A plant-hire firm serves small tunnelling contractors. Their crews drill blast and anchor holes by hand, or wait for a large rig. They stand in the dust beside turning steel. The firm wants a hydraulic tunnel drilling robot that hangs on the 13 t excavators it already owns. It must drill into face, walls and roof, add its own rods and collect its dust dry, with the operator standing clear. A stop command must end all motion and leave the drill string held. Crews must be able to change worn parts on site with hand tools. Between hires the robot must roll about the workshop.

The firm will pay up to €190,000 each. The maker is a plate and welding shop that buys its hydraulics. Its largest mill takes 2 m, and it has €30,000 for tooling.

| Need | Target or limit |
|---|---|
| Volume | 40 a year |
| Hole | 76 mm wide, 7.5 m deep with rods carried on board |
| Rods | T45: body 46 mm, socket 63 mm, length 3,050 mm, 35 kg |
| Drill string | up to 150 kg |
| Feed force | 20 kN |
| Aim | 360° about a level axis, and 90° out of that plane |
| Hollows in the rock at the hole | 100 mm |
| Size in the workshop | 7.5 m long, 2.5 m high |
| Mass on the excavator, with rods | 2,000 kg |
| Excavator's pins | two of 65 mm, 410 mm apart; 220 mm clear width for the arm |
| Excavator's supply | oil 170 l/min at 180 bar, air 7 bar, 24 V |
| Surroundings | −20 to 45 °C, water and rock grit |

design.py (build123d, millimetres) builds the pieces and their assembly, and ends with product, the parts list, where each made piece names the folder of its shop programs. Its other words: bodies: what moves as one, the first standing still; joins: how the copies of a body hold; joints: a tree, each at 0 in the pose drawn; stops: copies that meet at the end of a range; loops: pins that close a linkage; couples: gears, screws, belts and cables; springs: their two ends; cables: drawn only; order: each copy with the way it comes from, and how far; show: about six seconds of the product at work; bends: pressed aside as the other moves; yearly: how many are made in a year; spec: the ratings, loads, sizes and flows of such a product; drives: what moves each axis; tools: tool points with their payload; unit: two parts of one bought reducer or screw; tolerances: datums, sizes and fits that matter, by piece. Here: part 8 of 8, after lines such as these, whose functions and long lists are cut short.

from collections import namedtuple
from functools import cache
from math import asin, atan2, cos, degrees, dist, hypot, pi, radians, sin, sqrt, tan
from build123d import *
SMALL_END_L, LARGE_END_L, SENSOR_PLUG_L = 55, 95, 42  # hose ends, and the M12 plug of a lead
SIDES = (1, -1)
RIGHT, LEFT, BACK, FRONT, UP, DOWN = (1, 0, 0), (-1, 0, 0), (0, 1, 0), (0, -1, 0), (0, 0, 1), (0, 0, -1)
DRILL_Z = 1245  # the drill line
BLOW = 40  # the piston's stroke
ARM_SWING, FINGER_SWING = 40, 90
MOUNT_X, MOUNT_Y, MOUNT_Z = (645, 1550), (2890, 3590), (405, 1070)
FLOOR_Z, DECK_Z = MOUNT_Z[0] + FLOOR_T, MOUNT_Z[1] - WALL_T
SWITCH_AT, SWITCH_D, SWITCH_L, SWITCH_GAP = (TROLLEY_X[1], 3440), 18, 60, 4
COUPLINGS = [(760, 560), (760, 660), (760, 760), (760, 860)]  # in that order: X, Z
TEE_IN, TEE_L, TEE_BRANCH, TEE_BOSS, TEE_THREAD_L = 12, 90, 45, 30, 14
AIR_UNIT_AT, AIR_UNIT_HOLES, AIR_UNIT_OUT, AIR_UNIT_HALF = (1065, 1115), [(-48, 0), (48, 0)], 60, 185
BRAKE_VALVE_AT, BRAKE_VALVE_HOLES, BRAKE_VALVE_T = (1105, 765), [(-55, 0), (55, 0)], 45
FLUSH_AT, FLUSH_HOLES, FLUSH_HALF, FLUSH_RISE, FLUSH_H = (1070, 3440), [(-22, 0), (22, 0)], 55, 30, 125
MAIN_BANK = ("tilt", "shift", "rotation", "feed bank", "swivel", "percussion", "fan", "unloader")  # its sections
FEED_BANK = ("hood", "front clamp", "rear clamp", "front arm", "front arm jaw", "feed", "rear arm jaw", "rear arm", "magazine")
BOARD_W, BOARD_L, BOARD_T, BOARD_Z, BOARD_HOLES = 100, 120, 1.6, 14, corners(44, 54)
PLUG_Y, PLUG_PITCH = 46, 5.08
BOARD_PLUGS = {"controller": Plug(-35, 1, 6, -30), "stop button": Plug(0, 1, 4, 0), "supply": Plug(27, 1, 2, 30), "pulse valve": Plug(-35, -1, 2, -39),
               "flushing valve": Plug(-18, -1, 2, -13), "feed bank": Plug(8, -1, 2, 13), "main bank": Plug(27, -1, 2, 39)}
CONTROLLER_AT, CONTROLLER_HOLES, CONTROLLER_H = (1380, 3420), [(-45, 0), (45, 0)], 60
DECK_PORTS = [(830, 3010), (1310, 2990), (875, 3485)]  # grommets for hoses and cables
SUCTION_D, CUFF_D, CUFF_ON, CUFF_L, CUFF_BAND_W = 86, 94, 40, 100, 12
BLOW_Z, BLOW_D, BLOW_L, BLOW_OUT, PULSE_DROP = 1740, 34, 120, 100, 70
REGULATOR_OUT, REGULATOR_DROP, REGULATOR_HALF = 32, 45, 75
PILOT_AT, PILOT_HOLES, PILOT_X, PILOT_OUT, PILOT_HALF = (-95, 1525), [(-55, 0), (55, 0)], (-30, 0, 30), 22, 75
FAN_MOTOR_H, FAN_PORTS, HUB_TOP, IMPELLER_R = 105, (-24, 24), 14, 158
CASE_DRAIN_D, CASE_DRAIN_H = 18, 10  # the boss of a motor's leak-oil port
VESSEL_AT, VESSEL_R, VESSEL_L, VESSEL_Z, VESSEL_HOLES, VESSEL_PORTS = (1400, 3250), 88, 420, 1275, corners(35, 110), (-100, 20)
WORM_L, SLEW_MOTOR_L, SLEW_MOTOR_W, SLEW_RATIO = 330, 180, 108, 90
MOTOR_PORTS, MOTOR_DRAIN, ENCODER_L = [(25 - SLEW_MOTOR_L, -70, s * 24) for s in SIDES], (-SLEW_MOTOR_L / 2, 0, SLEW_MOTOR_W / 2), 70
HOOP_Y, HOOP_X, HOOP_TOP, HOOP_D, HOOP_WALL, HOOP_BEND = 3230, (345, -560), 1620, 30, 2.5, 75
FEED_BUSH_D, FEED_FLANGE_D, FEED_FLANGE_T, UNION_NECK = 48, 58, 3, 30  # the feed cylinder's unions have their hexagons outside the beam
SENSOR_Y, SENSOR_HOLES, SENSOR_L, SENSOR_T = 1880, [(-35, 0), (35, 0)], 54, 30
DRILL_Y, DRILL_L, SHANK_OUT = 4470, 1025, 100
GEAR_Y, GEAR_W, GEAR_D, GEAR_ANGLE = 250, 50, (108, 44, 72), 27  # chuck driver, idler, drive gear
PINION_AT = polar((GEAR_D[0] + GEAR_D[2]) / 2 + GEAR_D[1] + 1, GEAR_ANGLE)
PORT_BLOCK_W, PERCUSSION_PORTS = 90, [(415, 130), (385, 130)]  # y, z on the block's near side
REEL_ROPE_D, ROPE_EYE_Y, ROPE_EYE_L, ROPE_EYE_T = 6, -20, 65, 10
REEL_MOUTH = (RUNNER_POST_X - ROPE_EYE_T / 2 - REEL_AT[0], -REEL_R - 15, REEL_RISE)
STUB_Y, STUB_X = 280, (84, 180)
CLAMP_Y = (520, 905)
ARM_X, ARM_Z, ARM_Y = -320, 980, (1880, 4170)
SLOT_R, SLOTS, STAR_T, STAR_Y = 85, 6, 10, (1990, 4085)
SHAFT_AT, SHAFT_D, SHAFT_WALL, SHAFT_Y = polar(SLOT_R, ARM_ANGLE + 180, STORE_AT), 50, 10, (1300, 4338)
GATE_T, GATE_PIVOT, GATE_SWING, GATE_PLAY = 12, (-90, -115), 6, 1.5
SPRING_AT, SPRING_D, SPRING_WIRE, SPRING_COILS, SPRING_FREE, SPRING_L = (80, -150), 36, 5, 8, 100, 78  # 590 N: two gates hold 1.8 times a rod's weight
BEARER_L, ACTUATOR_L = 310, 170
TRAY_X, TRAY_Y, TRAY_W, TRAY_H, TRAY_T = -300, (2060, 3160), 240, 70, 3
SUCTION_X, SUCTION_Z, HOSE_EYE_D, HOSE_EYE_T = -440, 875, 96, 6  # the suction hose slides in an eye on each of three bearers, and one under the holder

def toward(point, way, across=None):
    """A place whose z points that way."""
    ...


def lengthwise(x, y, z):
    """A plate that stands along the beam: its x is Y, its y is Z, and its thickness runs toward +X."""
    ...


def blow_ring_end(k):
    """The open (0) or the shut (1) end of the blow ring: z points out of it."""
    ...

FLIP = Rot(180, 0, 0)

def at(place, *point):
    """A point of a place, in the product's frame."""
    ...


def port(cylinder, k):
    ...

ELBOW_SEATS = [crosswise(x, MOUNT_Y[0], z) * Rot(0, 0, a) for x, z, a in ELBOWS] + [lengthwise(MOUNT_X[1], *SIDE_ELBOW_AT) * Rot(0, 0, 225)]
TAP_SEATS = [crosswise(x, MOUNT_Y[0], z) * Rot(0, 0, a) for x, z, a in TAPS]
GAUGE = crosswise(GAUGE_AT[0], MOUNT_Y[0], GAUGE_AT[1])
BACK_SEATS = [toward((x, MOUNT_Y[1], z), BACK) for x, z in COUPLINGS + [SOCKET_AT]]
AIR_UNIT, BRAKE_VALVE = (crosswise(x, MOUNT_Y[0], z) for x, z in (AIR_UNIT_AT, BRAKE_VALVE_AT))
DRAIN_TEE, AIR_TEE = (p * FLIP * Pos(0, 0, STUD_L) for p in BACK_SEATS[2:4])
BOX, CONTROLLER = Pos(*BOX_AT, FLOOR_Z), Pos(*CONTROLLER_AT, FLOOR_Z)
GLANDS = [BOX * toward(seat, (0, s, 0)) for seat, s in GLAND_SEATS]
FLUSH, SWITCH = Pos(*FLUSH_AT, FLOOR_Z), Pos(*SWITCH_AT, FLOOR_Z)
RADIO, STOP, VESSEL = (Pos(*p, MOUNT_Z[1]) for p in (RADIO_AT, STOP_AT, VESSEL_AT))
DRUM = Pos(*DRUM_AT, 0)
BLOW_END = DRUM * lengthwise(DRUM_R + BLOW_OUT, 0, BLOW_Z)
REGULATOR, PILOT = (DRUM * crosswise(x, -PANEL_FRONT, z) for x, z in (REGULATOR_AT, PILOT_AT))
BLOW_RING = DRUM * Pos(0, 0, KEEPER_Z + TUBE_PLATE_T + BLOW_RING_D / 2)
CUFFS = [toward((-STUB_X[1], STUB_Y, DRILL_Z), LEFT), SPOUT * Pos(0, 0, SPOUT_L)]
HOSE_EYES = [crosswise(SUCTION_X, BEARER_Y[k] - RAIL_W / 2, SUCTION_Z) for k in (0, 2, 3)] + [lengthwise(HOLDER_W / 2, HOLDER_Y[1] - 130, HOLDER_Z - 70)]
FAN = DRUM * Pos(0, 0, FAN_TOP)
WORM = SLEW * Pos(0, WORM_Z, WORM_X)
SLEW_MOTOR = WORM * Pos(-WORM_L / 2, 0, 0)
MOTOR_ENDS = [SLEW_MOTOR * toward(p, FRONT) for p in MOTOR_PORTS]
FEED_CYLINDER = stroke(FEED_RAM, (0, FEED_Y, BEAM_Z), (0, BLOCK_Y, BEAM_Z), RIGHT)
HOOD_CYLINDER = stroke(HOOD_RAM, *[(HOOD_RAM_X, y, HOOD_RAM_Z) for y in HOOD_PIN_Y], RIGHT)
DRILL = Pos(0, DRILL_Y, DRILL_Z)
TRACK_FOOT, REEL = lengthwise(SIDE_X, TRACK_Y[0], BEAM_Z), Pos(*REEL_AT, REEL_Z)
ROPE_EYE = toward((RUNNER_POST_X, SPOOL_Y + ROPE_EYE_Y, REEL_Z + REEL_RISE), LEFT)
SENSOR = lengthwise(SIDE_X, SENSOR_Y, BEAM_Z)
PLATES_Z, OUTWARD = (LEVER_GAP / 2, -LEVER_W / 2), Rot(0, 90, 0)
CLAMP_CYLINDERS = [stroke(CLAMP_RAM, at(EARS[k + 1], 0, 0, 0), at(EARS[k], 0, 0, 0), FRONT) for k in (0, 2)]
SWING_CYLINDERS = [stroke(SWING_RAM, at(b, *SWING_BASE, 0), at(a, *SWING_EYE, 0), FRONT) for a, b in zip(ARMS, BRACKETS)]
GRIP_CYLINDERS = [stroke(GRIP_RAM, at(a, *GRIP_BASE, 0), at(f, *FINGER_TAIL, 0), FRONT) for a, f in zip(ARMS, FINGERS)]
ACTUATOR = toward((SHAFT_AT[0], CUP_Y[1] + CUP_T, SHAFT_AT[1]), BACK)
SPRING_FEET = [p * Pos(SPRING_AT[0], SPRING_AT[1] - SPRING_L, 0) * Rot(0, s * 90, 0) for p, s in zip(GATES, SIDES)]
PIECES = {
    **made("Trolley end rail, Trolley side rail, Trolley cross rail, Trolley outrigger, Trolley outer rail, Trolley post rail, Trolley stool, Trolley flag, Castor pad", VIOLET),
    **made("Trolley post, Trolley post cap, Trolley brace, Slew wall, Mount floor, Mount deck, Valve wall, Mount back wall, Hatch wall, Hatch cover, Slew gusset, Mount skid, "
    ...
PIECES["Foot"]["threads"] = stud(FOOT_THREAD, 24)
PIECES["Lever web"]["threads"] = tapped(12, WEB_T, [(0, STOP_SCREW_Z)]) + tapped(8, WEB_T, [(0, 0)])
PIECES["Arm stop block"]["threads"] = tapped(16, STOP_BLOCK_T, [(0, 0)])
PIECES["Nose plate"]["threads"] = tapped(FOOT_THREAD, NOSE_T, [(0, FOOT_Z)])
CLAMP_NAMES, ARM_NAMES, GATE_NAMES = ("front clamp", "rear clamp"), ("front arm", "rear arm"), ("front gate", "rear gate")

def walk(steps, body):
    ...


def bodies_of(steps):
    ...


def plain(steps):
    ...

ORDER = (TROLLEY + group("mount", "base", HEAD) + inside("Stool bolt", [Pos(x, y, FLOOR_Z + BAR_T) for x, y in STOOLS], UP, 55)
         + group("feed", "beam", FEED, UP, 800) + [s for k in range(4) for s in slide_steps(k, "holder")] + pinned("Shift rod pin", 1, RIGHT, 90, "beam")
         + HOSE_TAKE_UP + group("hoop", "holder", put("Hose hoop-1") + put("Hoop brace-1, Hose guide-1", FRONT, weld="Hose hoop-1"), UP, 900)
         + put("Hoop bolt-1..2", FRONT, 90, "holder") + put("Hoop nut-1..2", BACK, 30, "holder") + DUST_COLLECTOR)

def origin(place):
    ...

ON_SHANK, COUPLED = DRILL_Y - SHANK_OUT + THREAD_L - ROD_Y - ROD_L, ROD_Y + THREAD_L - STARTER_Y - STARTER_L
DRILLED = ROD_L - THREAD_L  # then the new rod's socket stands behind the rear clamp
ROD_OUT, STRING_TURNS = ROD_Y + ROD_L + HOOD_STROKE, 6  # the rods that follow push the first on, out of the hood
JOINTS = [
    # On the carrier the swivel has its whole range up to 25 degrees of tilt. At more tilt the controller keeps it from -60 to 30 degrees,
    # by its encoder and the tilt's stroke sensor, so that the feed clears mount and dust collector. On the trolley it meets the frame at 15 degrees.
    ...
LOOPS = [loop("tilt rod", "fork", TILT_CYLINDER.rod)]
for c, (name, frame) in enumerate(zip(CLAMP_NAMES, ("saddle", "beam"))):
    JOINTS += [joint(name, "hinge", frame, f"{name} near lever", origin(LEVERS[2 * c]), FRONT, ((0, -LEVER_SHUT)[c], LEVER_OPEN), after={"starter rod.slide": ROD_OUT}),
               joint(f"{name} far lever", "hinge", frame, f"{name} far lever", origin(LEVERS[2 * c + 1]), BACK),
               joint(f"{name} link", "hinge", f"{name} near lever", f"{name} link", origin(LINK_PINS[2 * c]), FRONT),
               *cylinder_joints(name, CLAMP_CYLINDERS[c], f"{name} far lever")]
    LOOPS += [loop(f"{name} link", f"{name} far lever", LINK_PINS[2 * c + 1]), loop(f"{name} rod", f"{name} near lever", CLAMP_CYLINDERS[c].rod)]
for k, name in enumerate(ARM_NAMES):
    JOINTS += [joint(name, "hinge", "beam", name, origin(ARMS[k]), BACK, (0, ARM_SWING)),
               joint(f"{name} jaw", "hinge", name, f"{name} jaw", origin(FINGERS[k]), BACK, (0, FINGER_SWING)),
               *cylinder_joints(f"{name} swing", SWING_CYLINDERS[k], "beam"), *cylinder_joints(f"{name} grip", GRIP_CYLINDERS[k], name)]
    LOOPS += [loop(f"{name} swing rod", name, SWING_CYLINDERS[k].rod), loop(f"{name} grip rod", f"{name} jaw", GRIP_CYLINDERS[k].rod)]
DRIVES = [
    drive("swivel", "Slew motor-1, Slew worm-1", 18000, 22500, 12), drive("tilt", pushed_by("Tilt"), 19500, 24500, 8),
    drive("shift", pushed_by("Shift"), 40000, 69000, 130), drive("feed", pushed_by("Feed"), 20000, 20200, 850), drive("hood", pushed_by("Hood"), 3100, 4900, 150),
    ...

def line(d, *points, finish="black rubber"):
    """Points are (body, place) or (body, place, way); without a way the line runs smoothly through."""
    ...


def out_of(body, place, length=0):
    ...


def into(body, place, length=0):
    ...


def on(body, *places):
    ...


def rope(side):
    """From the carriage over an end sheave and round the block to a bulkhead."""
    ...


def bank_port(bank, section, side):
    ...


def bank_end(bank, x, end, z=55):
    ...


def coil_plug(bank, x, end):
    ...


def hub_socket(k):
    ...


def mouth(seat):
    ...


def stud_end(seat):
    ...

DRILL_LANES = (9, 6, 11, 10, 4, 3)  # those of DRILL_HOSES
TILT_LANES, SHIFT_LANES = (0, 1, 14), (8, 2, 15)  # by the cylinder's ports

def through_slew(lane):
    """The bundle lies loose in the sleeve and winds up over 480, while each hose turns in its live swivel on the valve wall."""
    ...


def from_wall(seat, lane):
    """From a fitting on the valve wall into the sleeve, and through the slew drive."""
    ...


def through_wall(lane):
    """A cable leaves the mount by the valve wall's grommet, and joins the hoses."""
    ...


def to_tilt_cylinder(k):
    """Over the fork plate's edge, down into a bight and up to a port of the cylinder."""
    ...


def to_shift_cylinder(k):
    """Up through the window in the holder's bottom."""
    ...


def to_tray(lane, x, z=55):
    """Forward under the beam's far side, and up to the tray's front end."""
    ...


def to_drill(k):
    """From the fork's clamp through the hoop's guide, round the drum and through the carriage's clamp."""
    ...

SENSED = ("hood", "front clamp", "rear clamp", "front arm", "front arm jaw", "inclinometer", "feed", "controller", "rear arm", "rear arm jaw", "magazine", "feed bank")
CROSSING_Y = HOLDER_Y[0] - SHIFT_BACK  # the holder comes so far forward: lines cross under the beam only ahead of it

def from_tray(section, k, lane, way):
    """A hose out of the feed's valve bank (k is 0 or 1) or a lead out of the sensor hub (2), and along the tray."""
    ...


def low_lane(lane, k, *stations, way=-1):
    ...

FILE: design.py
def feed_lines(k):
    """One hose of each pair on the feed (k is 0 or 1), or the lead of each sensor (2)."""
    def along(d, *points):
        return line(d if k < 2 else 6, *points)

    end_l, row = (SMALL_END_L, SMALL_END_L, SENSOR_PLUG_L)[k], (0, 1, -1)[k]
    hood_loop = [(60, 1580 + 20 * row, 790), (215, 1400, 730 + 20 * row)] + ([(220, 1110, 720), (235, 940, 620)] if k == 1 else [])
    lines = [
        along(14, *from_tray("hood", k, 0, -1), ("beam", (-190 - 16 * row, 1985, 980), DOWN), *low_lane(0, k, 1880, CROSSING_Y), *on("beam", *hood_loop),
              into("beam", port(HOOD_CYLINDER, k), end_l)),
        along(16, *from_tray("feed", k, 3, -1)[:1 + (k < 2)], *on("beam", ((-250, 2260, 1130), RIGHT) if k == 2 else ((-160, 2380 - 20 * k, 1130), FRONT),
              ((-140, 2270 + 20 * row, 985), DOWN), ((-205, 2270 + 20 * row, 895), LEFT), ((-270, 2200 + 30 * row, 920), FRONT)), into("beam", port(FEED_CYLINDER, k), end_l + UNION_NECK * (k < 2))),
        along(10, *from_tray("magazine", k, 2, 1), *low_lane(2, k, 3500, 4450, way=1), *on("beam", ((SHAFT_AT[0] + (15, -15, 0)[k], 4640, 1200), UP)),
              into("beam", ACTUATOR * Pos((25, -25, 0)[k], 0, ACTUATOR_L))),
    ]
    for c, (name, frame) in enumerate(zip(CLAMP_NAMES, ("saddle", "beam"))):
        y = CLAMP_Y[c] - 95 - 16 * row
        loop_below = on("saddle", ((-200 - 16 * row, 540, 715), FRONT), ((-235 - 16 * row, y - 20, 900), UP)) if c == 0 else []
        lines.append(along(14, *from_tray(name, k, 1 + c, -1), ("beam", (-225 - 42 * c - 16 * row, 1985, 980), DOWN), *low_lane(1 + c, k, 1880, 1100), *loop_below,
                           *on(frame, ((-290 - 16 * row, y, 1330), UP), ((-190, y, 1470 + 16 * row), RIGHT)), into(f"{name} barrel", port(CLAMP_CYLINDERS[c], k))))
    for a, name in enumerate(ARM_NAMES):
        way, y, swing = (-1, 1)[a], ARM_Y[a], port(SWING_CYLINDERS[a], k)
        x, _, z = at(swing, 0, 0, 70)
        lines.append(along(12, *from_tray(name, k, 4, way), ("beam", (x, y - way * 70, z), (0, way, 0)), into(f"{name} swing barrel", swing)))
        grip = port(GRIP_CYLINDERS[a], k)
        window_in = on("beam", *[((ARM_X - 130 + 14 * row, y - way * dy, ARM_Z + 75), (0, way, 0)) for dy in (90, 35)])
        lines.append(along(8, *from_tray(f"{name} jaw", k, 5, way), *window_in, (name, at(grip, 0, 0, 70)), into(f"{name} grip barrel", grip)))
    return lines


def mount_hoses(k, side):
    """One of each pair of hoses on the mount."""
    brake_port = [BRAKE_VALVE * toward((30 * side, 57 * s, BRAKE_VALVE_T / 2), (0, s, 0)) for s in SIDES]
    fan_port = [PILOT * toward((PILOT_X[k], PILOT_HALF * s, PILOT_OUT), (0, s, 0)) for s in SIDES]
    x = origin(MOTOR_ENDS[k])[0]
    return [
        line(35, out_of("base", stud_end(BACK_SEATS[k])), ("base", (725 - 25 * k, 3300 - 30 * k, COUPLINGS[k][1] - 60), (0, -1, -0.3)), into("base", bank_end(MAIN_BANK, 30 * side, 1))),
        line(20, out_of("base", mouth(ELBOW_SEATS[9 - k])), ("base", (1220 - 60 * k, 2835, 895 + 35 * k)), into("base", brake_port[0])),
        line(20, out_of("base", brake_port[1]), *on("base", (1000 - 30 * k, 2810, 470 - 25 * k), (790, 2560, 440 - 25 * k), (x + 30, 2400, 640)),
             into("base", MOTOR_ENDS[k], LARGE_END_L)),
        line(14, out_of("base", bank_port(MAIN_BANK, "fan", side)), *on("base", (880, 3100 - 40 * k, 800)), *through_deck(0, 9 * side, -5), into("base", fan_port[1])),
        line(14, out_of("base", fan_port[0]), *on("base", ((950 + 20 * k, 2960, 1900), UP), (1000, 3120, 2190 - 50 * k)),
             into("base", FAN * Pos(0, FAN_PORTS[1 - k], FAN_MOTOR_H + 14))),
        line(16, *from_wall(ELBOW_SEATS[k], TILT_LANES[k]), *to_tilt_cylinder(k)),
        line(16, *from_wall(ELBOW_SEATS[2 + k], SHIFT_LANES[k]), *to_shift_cylinder(k)),
        line(20, *from_wall(ELBOW_SEATS[4 + k], DRILL_LANES[4 + k]), *to_drill(4 + k), into("carriage", DRILL * Pos(PINION_AT[0], 440 - 25 * k, PINION_AT[1]) * Rot(0, 70, 0), 48)),
        line(22, *from_wall(ELBOW_SEATS[7 - k], 5 + 2 * k), *to_tray(5 + 2 * k, 30 * side), into("beam", bank_end(FEED_BANK, 30 * side, -1))),
        line(28, *from_wall((TAP_SEATS[1], ELBOW_SEATS[10])[k], DRILL_LANES[k]), *to_drill(k), into("carriage", DRILL * lengthwise(PORT_BLOCK_W / 2, *PERCUSSION_PORTS[k]))),
    ]


WALL_FEEDS = zip(ELBOW_SEATS[:10] + [TAP_SEATS[1], ELBOW_SEATS[10]], [bank_port(MAIN_BANK, section, s) for section in MAIN_BANK[:6] for s in SIDES], (16, 16, 16, 16, 20, 20, 22, 22, 20, 20, 28, 28))
AIR_PORTS = [AIR_UNIT * toward((s * AIR_UNIT_HALF, 0, AIR_UNIT_OUT), (s, 0, 0)) for s in SIDES] + [AIR_UNIT * toward((98, 58, AIR_UNIT_OUT), BACK)]  # in, oiled, dry
REGULATOR_PORTS = [REGULATOR * toward((s * REGULATOR_HALF, -REGULATOR_DROP, REGULATOR_OUT), (s, 0, 0)) for s in SIDES]
VESSEL_TOPS = [VESSEL * Pos(0, y, VESSEL_Z - MOUNT_Z[1] + VESSEL_R + 20) for y in VESSEL_PORTS]
FLUSH_PORTS = [FLUSH * toward((-s * FLUSH_HALF, 0, FLUSH_RISE), (-s, 0, 0)) for s in SIDES]  # in, out
PLUGS = [CONTROLLER * Pos(x, 18, CONTROLLER_H) for x in range(-49, 50, 14)]
GLAND_L = 25


def from_board(name):
    """From a plug of the stop board, out through the gland that faces it."""
    plug, gland = BOARD_PLUGS[name], GLANDS[list(BOARD_PLUGS).index(name)]
    middle = BOX * toward((plug.x + (plug.poles - 1) * PLUG_PITCH / 2, plug.side * PLUG_Y, BOARD_Z + 11), (0, plug.side, 0))
    return [out_of("base", middle), out_of("base", gland, -8), out_of("base", gland, GLAND_L)]


def through_deck(k, dx=0, dy=0, way=UP):
    return on("base", *[((DECK_PORTS[k][0] + dx, DECK_PORTS[k][1] + dy, z), way) for z in (DECK_Z - 15, MOUNT_Z[1] + 5)[::way[2]]])


def from_controller(k, lane):
    return [out_of("base", PLUGS[k]), ("base", (1250, 3200, 600 + 8 * k)), ("base", (1020, 3020, 600 + 8 * k)), *through_wall(lane)]


# Oil, 180 bar, 170 l/min from the carrier: couplings, main valve bank, bulkheads, the slew drive's bore, the feed's bank; MAIN_BANK and FEED_BANK list their sections.
#   Port relief valves hold the feed's push to 130 bar and the hood to 25 both ways. Load-holding valves are the brakes; the clamps stay shut without power.
#   The hoses are compact ones, SAE 100R17: the thickest bends to R 120.
#   The main bank's unloader is open without power, and sends the carrier's oil back to the tank by the return hose.
#   Leak oil: the cases of the fan's and the swivel's motor drain by hoses of their own, a tee and the small coupling straight to the carrier's tank, past no valve.
#   When its spool shuts, the brake valve in the fan's block stops it against 150 bar, and the check valve there keeps its motor full.
# Air, 7 bar: coupling and tee; by the flushing valve and its hand tap to the drill; by the air unit as oil mist to the drill, and dry to regulator, vessel, pulse valve and blow ring.
# Dust: hood, collar, suction hose, baffle, cartridges, fan (5.9 kPa); the chips fall through hopper and chute.
# 24 V, 10 A from the carrier: socket, gland 3, stop board (fuse F1).
#   24 V logic, 1.5 A (F2): controller by gland 1; on its cables the radio receiver, swivel encoder, main bank, trolley switch, the tilt and shift sensors, and the feed's hub (SENSED).
#   24 V valves, 8 A, only while relays K1 and K2 are both in: main bank by gland 7, feed bank by gland 6, flushing valve (0.3 A, Q2) by gland 5, pulse valve (0.8 A, Q1) by gland 4.
#   Each relay's coil has its own NC contact in the stop button (gland 2) and in the radio receiver: if one opens, every spool springs to neutral and the unloader opens.
#   The relays' contacts are force guided. The controller feeds the coils only after it has seen both relays out, and the start key on the remote.
# The ropes are 10 mm compacted steel wire, which breaks at 98 kN: 4.9 times the feed's force.
CABLES = [
    rope(1), rope(-1),
    *[hose for k, side in enumerate(SIDES) for hose in mount_hoses(k, side)], *[hose for k in range(3) for hose in feed_lines(k)],
    *[line(d, out_of("base", start), ("base", ((origin(start)[0] + origin(seat)[0]) / 2, 3080, max(origin(seat)[2], 610) + 30)), into("base", stud_end(seat))) for seat, start, d in WALL_FEEDS],
    line(10, out_of("base", FAN, FAN_MOTOR_H + CASE_DRAIN_H), *on("base", (1020, 3150, 2165), ((990, 2960, 1900), DOWN), ((1040, 2978, 1560), DOWN), (930, 2990, 1290)),
         *through_deck(0, 11, 9, DOWN), ("base", (830, 3160, 800)), into("base", DRAIN_TEE, TEE_L)),
    line(10, out_of("base", SLEW_MOTOR * Pos(*MOTOR_DRAIN), CASE_DRAIN_H), *on("base", (700, 2700, 1105), (790, 2870, 1095), ((815, 2975, 1125), BACK)),
         *through_deck(0, -11, 9, DOWN), *on("base", (820, 3160, 830), ((880, 3440, 770), BACK)), into("base", DRAIN_TEE * toward((TEE_BRANCH, 0, TEE_L / 2), RIGHT))),
    line(8, out_of("base", bank_port(MAIN_BANK, "unloader", -1)), ("base", (1250, 3020, 800)), into("base", stud_end(GAUGE))),
    line(28, out_of("base", AIR_TEE, TEE_L), ("base", (830, 3320, 660), DOWN), into("base", FLUSH_PORTS[0])),
    line(28, out_of("base", FLUSH_PORTS[1]), *on("base", ((1270, 3400, 620), UP), ((1335, 3150, 850), FRONT)), into("base", stud_end(TAP_SEATS[0]))),
    line(20, out_of("base", AIR_TEE * toward((TEE_BRANCH, 0, TEE_L / 2), RIGHT)), ("base", (1330, 3330, 930)), into("base", stud_end(ELBOW_SEATS[11]))),
    line(28, *from_wall(TAP_SEATS[0], DRILL_LANES[3]), *to_drill(3), ("carriage", (250, 4780, 1370), FRONT), into("carriage", DRILL * Pos(0, 50, 0) * Rot(0, 65, 0), 65)),
    line(20, out_of("base", mouth(ELBOW_SEATS[11])), *on("base", (1570, 2850, 780), (1400, 2770, 900)), into("base", AIR_PORTS[0])),
    line(10, out_of("base", AIR_PORTS[1]), *on("base", ((835, 2760, 1080), DOWN), ((960, 2770, 800), DOWN)), *through_slew(DRILL_LANES[2]), *to_drill(2),
         ("carriage", (225, 4780, 1360), FRONT), into("carriage", DRILL * Pos(0, 140, 0) * Rot(0, 65, 0), 85)),
    line(REEL_ROPE_D, out_of("beam", REEL * toward(REEL_MOUTH, FRONT)), into("runner", ROPE_EYE * lengthwise(ROPE_EYE_L, 0, ROPE_EYE_T / 2)), finish="steel"),
    line(14, out_of("base", AIR_PORTS[2]), ("base", (1030, 2945, 1490), UP), into("base", REGULATOR_PORTS[1])),
    line(14, out_of("base", REGULATOR_PORTS[0]), ("base", (1350, 3040, 1520)), into("base", VESSEL_TOPS[0])),
    line(20, out_of("base", VESSEL_TOPS[1]), ("base", (1412, 3270, 1520)), into("base", BLOW_END * toward((0, -PULSE_DROP, 34), FRONT))),
    line(20, out_of("base", BLOW_END * FLIP, BLOW_L), ("base", at(DRUM, 140, 40, BLOW_Z)), into("base", BLOW_RING * blow_ring_end(0))),
    line(SUCTION_D, out_of("saddle", CUFFS[0], CUFF_L - CUFF_ON), ("saddle", (-560, 600, 1120), (0, 1, -0.7)),
         *[into("beam", p) for p in HOSE_EYES[:3]], ("holder", (SUCTION_X - 20, HOOP_Y + 100, SUCTION_Z), BACK),
         *on("holder", ((-520, 4050, 900), (-1, 0.4, 0)), ((-900, 3850, 680), (0, -1, -0.4)), ((-500, 3490, 540), RIGHT)), out_of("holder", HOSE_EYES[3]),
         *on("base", ((540, 3900, 520), BACK), ((560, 4300, 950), UP), (880, 4100, 1480)), into("base", CUFFS[1], CUFF_L - CUFF_ON)),
    line(8, *from_board("supply"), ("base", (1430, 3400, 540)), into("base", stud_end(BACK_SEATS[4]))),
    line(8, *from_board("controller"), ("base", (1340, 3370, 530)), into("base", PLUGS[0])),
    line(8, *from_board("stop button"), *on("base", ((1385, 3345, 520), UP), (1470, 3480, 880)), into("base", STOP * FLIP * Pos(5, 0, 47))),
    line(6, out_of("base", STOP * FLIP * Pos(-5, 0, 47)), ("base", (1150, 3500, 950)), *through_deck(2, 0, 10), into("base", RADIO * lengthwise(50, 15, 35))),
    line(8, *from_board("main bank"), *on("base", ((1430, 3020, 500), UP), (1370, 3110, 540)), into("base", coil_plug(MAIN_BANK, -15, -1))),
    line(8, *from_board("flushing valve"), *on("base", ((1367, 3020, 510), UP), (1290, 3200, 620), (1130, 3410, 620)), into("base", FLUSH, FLUSH_H)),
    line(6, out_of("base", PLUGS[7]), ("base", (1100, 3510, 640)), into("base", SWITCH, SWITCH_L)),
    line(8, *from_board("feed bank"), *on("base", (1250, 2990, 455), (1020, 2970, 500)), *through_wall(12), *to_tray(12, 8, 30), into("beam", coil_plug(FEED_BANK, 15, -1))),
    line(8, *from_board("pulse valve"), ("base", (1330, 2990, 600)), *through_deck(1), *on("base", (1295, 3080, 1450), (1310, 3200, 1740), ((1390, 3265, 1815), RIGHT)),
         into("base", BLOW_END * toward((0, 18, 88), BACK))),
    line(6, out_of("base", PLUGS[1]), ("base", (1100, 3480, 900)), *through_deck(2, 0, -10), into("base", RADIO * lengthwise(50, -15, 35))),
    line(6, out_of("base", PLUGS[2]), *on("base", (1280, 3120, 850), (950, 3040, 930)), *through_deck(0, 0, 12), ("base", (790, 3110, 1180)), ("base", (640, 3130, 1150)),
         into("base", WORM * OUTWARD * Pos(0, 0, WORM_L / 2 + ENCODER_L))),
    line(6, out_of("base", PLUGS[3]), ("base", (1360, 3230, 560)), into("base", coil_plug(MAIN_BANK, 15, -1))),
    line(6, *from_controller(4, 13), *to_tray(13, -8, 70), ("beam", (TRAY_X - 30, 2200, 1110), BACK), into("beam", hub_socket(SENSED.index("controller")))),
    line(6, *from_controller(5, TILT_LANES[2]), *to_tilt_cylinder(2)),
    line(6, *from_controller(6, SHIFT_LANES[2]), *to_shift_cylinder(2)),
    line(6, out_of("beam", hub_socket(SENSED.index("feed bank"))), into("beam", coil_plug(FEED_BANK, -15, -1))),
    line(6, *from_tray("inclinometer", 2, 3, -1), *on("beam", ((-160, 1985, 950), DOWN), ((-160, 1935, 900), FRONT), ((-160, CROSSING_Y, 900), FRONT),
                                                      ((0, CROSSING_Y - 80, 835), RIGHT), ((110, CROSSING_Y - 80, 890), UP)),
         into("beam", SENSOR * toward((-SENSOR_L / 2, -15, SENSOR_T / 2), LEFT))),
]


def swinging(angle, gates, seconds):
    return {"move": {**dict.fromkeys(ARM_NAMES, angle), "rod.turn": -angle, **dict.fromkeys(GATE_NAMES, gates)}, "seconds": seconds, "steady": True}


def drilling(depth, turns, seconds, blow):
    return {"move": {"feed": ON_SHANK + COUPLED + depth, "rod.slide": COUPLED + depth, "starter rod.slide": depth, "rotation": 360 * (turns + 2),
                     "starter rod.turn": -360 * turns, "percussion": blow, "fan": 720 * (turns + 1)}, "seconds": seconds, "steady": True}


product = {
    "name": "Tunnel drilling robot",
    "yearly": 40,
    "pieces": PIECES,
    "bodies": bodies_of(ORDER),
    "joins": [join for step, _ in walk(ORDER, "base") for join in step["joins"]],
    "joints": JOINTS,
    "loops": LOOPS,
    "stops": [{"joint": name, "at": ARM_SWING, "between": [f"Arm stop pad-{n}", f"Arm stop screw-{n}"]} for n, name in enumerate(ARM_NAMES, 1)]
             + [{"joint": name, "at": 0, "between": [f"Rod gate-{n}", f"{end} cup ring-1"]} for n, name, end in zip((1, 2), GATE_NAMES, ("Front", "Rear"))],
    "springs": [{"copy": f"Gate spring-{n}", "from": ["beam", list(origin(p))], "to": [name, list(at(p, 0, SPRING_L, 0))]} for n, name, p in zip((1, 2), GATE_NAMES, SPRING_FEET)],
    "bends": [["Rod seal-1", "Starter rod-1"]],
    "couples": [
        {"follows": "worm", "drive": "swivel", "ratio": SLEW_RATIO, "between": ["Slew worm-1", "Slew ring-1"], "unit": True},
        {"follows": "idler", "drive": "rotation", "ratio": -GEAR_D[0] / GEAR_D[1], "between": ["Rock drill idler-1", "Rock drill shank-1"], "unit": True},
        {"follows": "drive gear", "drive": "idler", "ratio": -GEAR_D[1] / GEAR_D[2], "between": ["Rock drill drive gear-1", "Rock drill idler-1"], "unit": True},
        {"follows": "sheave block", "drive": "feed", "ratio": 0.5, "cable": True},
        {"follows": "runner", "drive": "feed", "ratio": 0.5, "cable": True},
    ],
    "tolerances": {"together": [["Feed beam", "Lug pad"], ["Feed beam", "Leg packer"], ["Feed beam", "Clamp leg"], ["Leg packer", "Clamp leg"]]},  # the dowels' holes are reamed with these screwed on
    "drives": DRIVES,
    "tools": [{"on": "Rock drill shank-1", "at": list(at(DRILL, 0, -SHANK_OUT, 0)), "payload_kg": 150}],
    "cables": CABLES,
    "order": plain(ORDER),
    "show": [
        {"move": {"swivel": 7, "tilt": 12, "shift": -350, "hood": 150, "fan": 720}, "seconds": 1.1},
        swinging(1.5, GATE_SWING, 0.1),
        swinging(6, GATE_SWING, 0.1),
        swinging(16, 0, 0.2),
        swinging(ARM_SWING, 0, 0.5),
        {"move": {"feed": ON_SHANK, "rotation": 360}, "seconds": 0.3},
        {"move": {"rear arm jaw": FINGER_SWING, "front arm jaw": 2}, "seconds": 0.2},
        {"move": {"rear arm": 0}, "seconds": 0.4},
        {"move": {"feed": ON_SHANK + COUPLED, "rod.slide": COUPLED, "rotation": 720}, "seconds": 0.4},
        {"move": {"front arm jaw": FINGER_SWING}, "seconds": 0.2},
        {"move": {"front arm": 0, "rear clamp": 15}, "seconds": 0.4},
        drilling(500, 1, 0.5, BLOW),
        {"move": {"front clamp": 15}, "seconds": 0.2},
        drilling(750, 2, 0.3, 0),
        {"move": {"front clamp": 0}, "seconds": 0.2},
        drilling(DRILLED, STRING_TURNS, 1.8, BLOW),
        {"move": {"rear clamp": 0, "magazine": 360 / SLOTS}, "seconds": 0.6},
    ],
    "spec": {
        "grams": 2010000,
        "volts": 24, "use": "vehicle, outdoor", "celsius": [-20, 45],
        "loads": [{"on": "Foot-1", "newtons": 20000, "way": list(BACK)}],
        "flows": [{"of": "air", "bar": 0.1, "in": [90, 15, DRILL_Z], "out": [10 - STUB_X[1], STUB_Y, DRILL_Z], "bore": 60}],  # dust, from the hood to its hose
    },
}
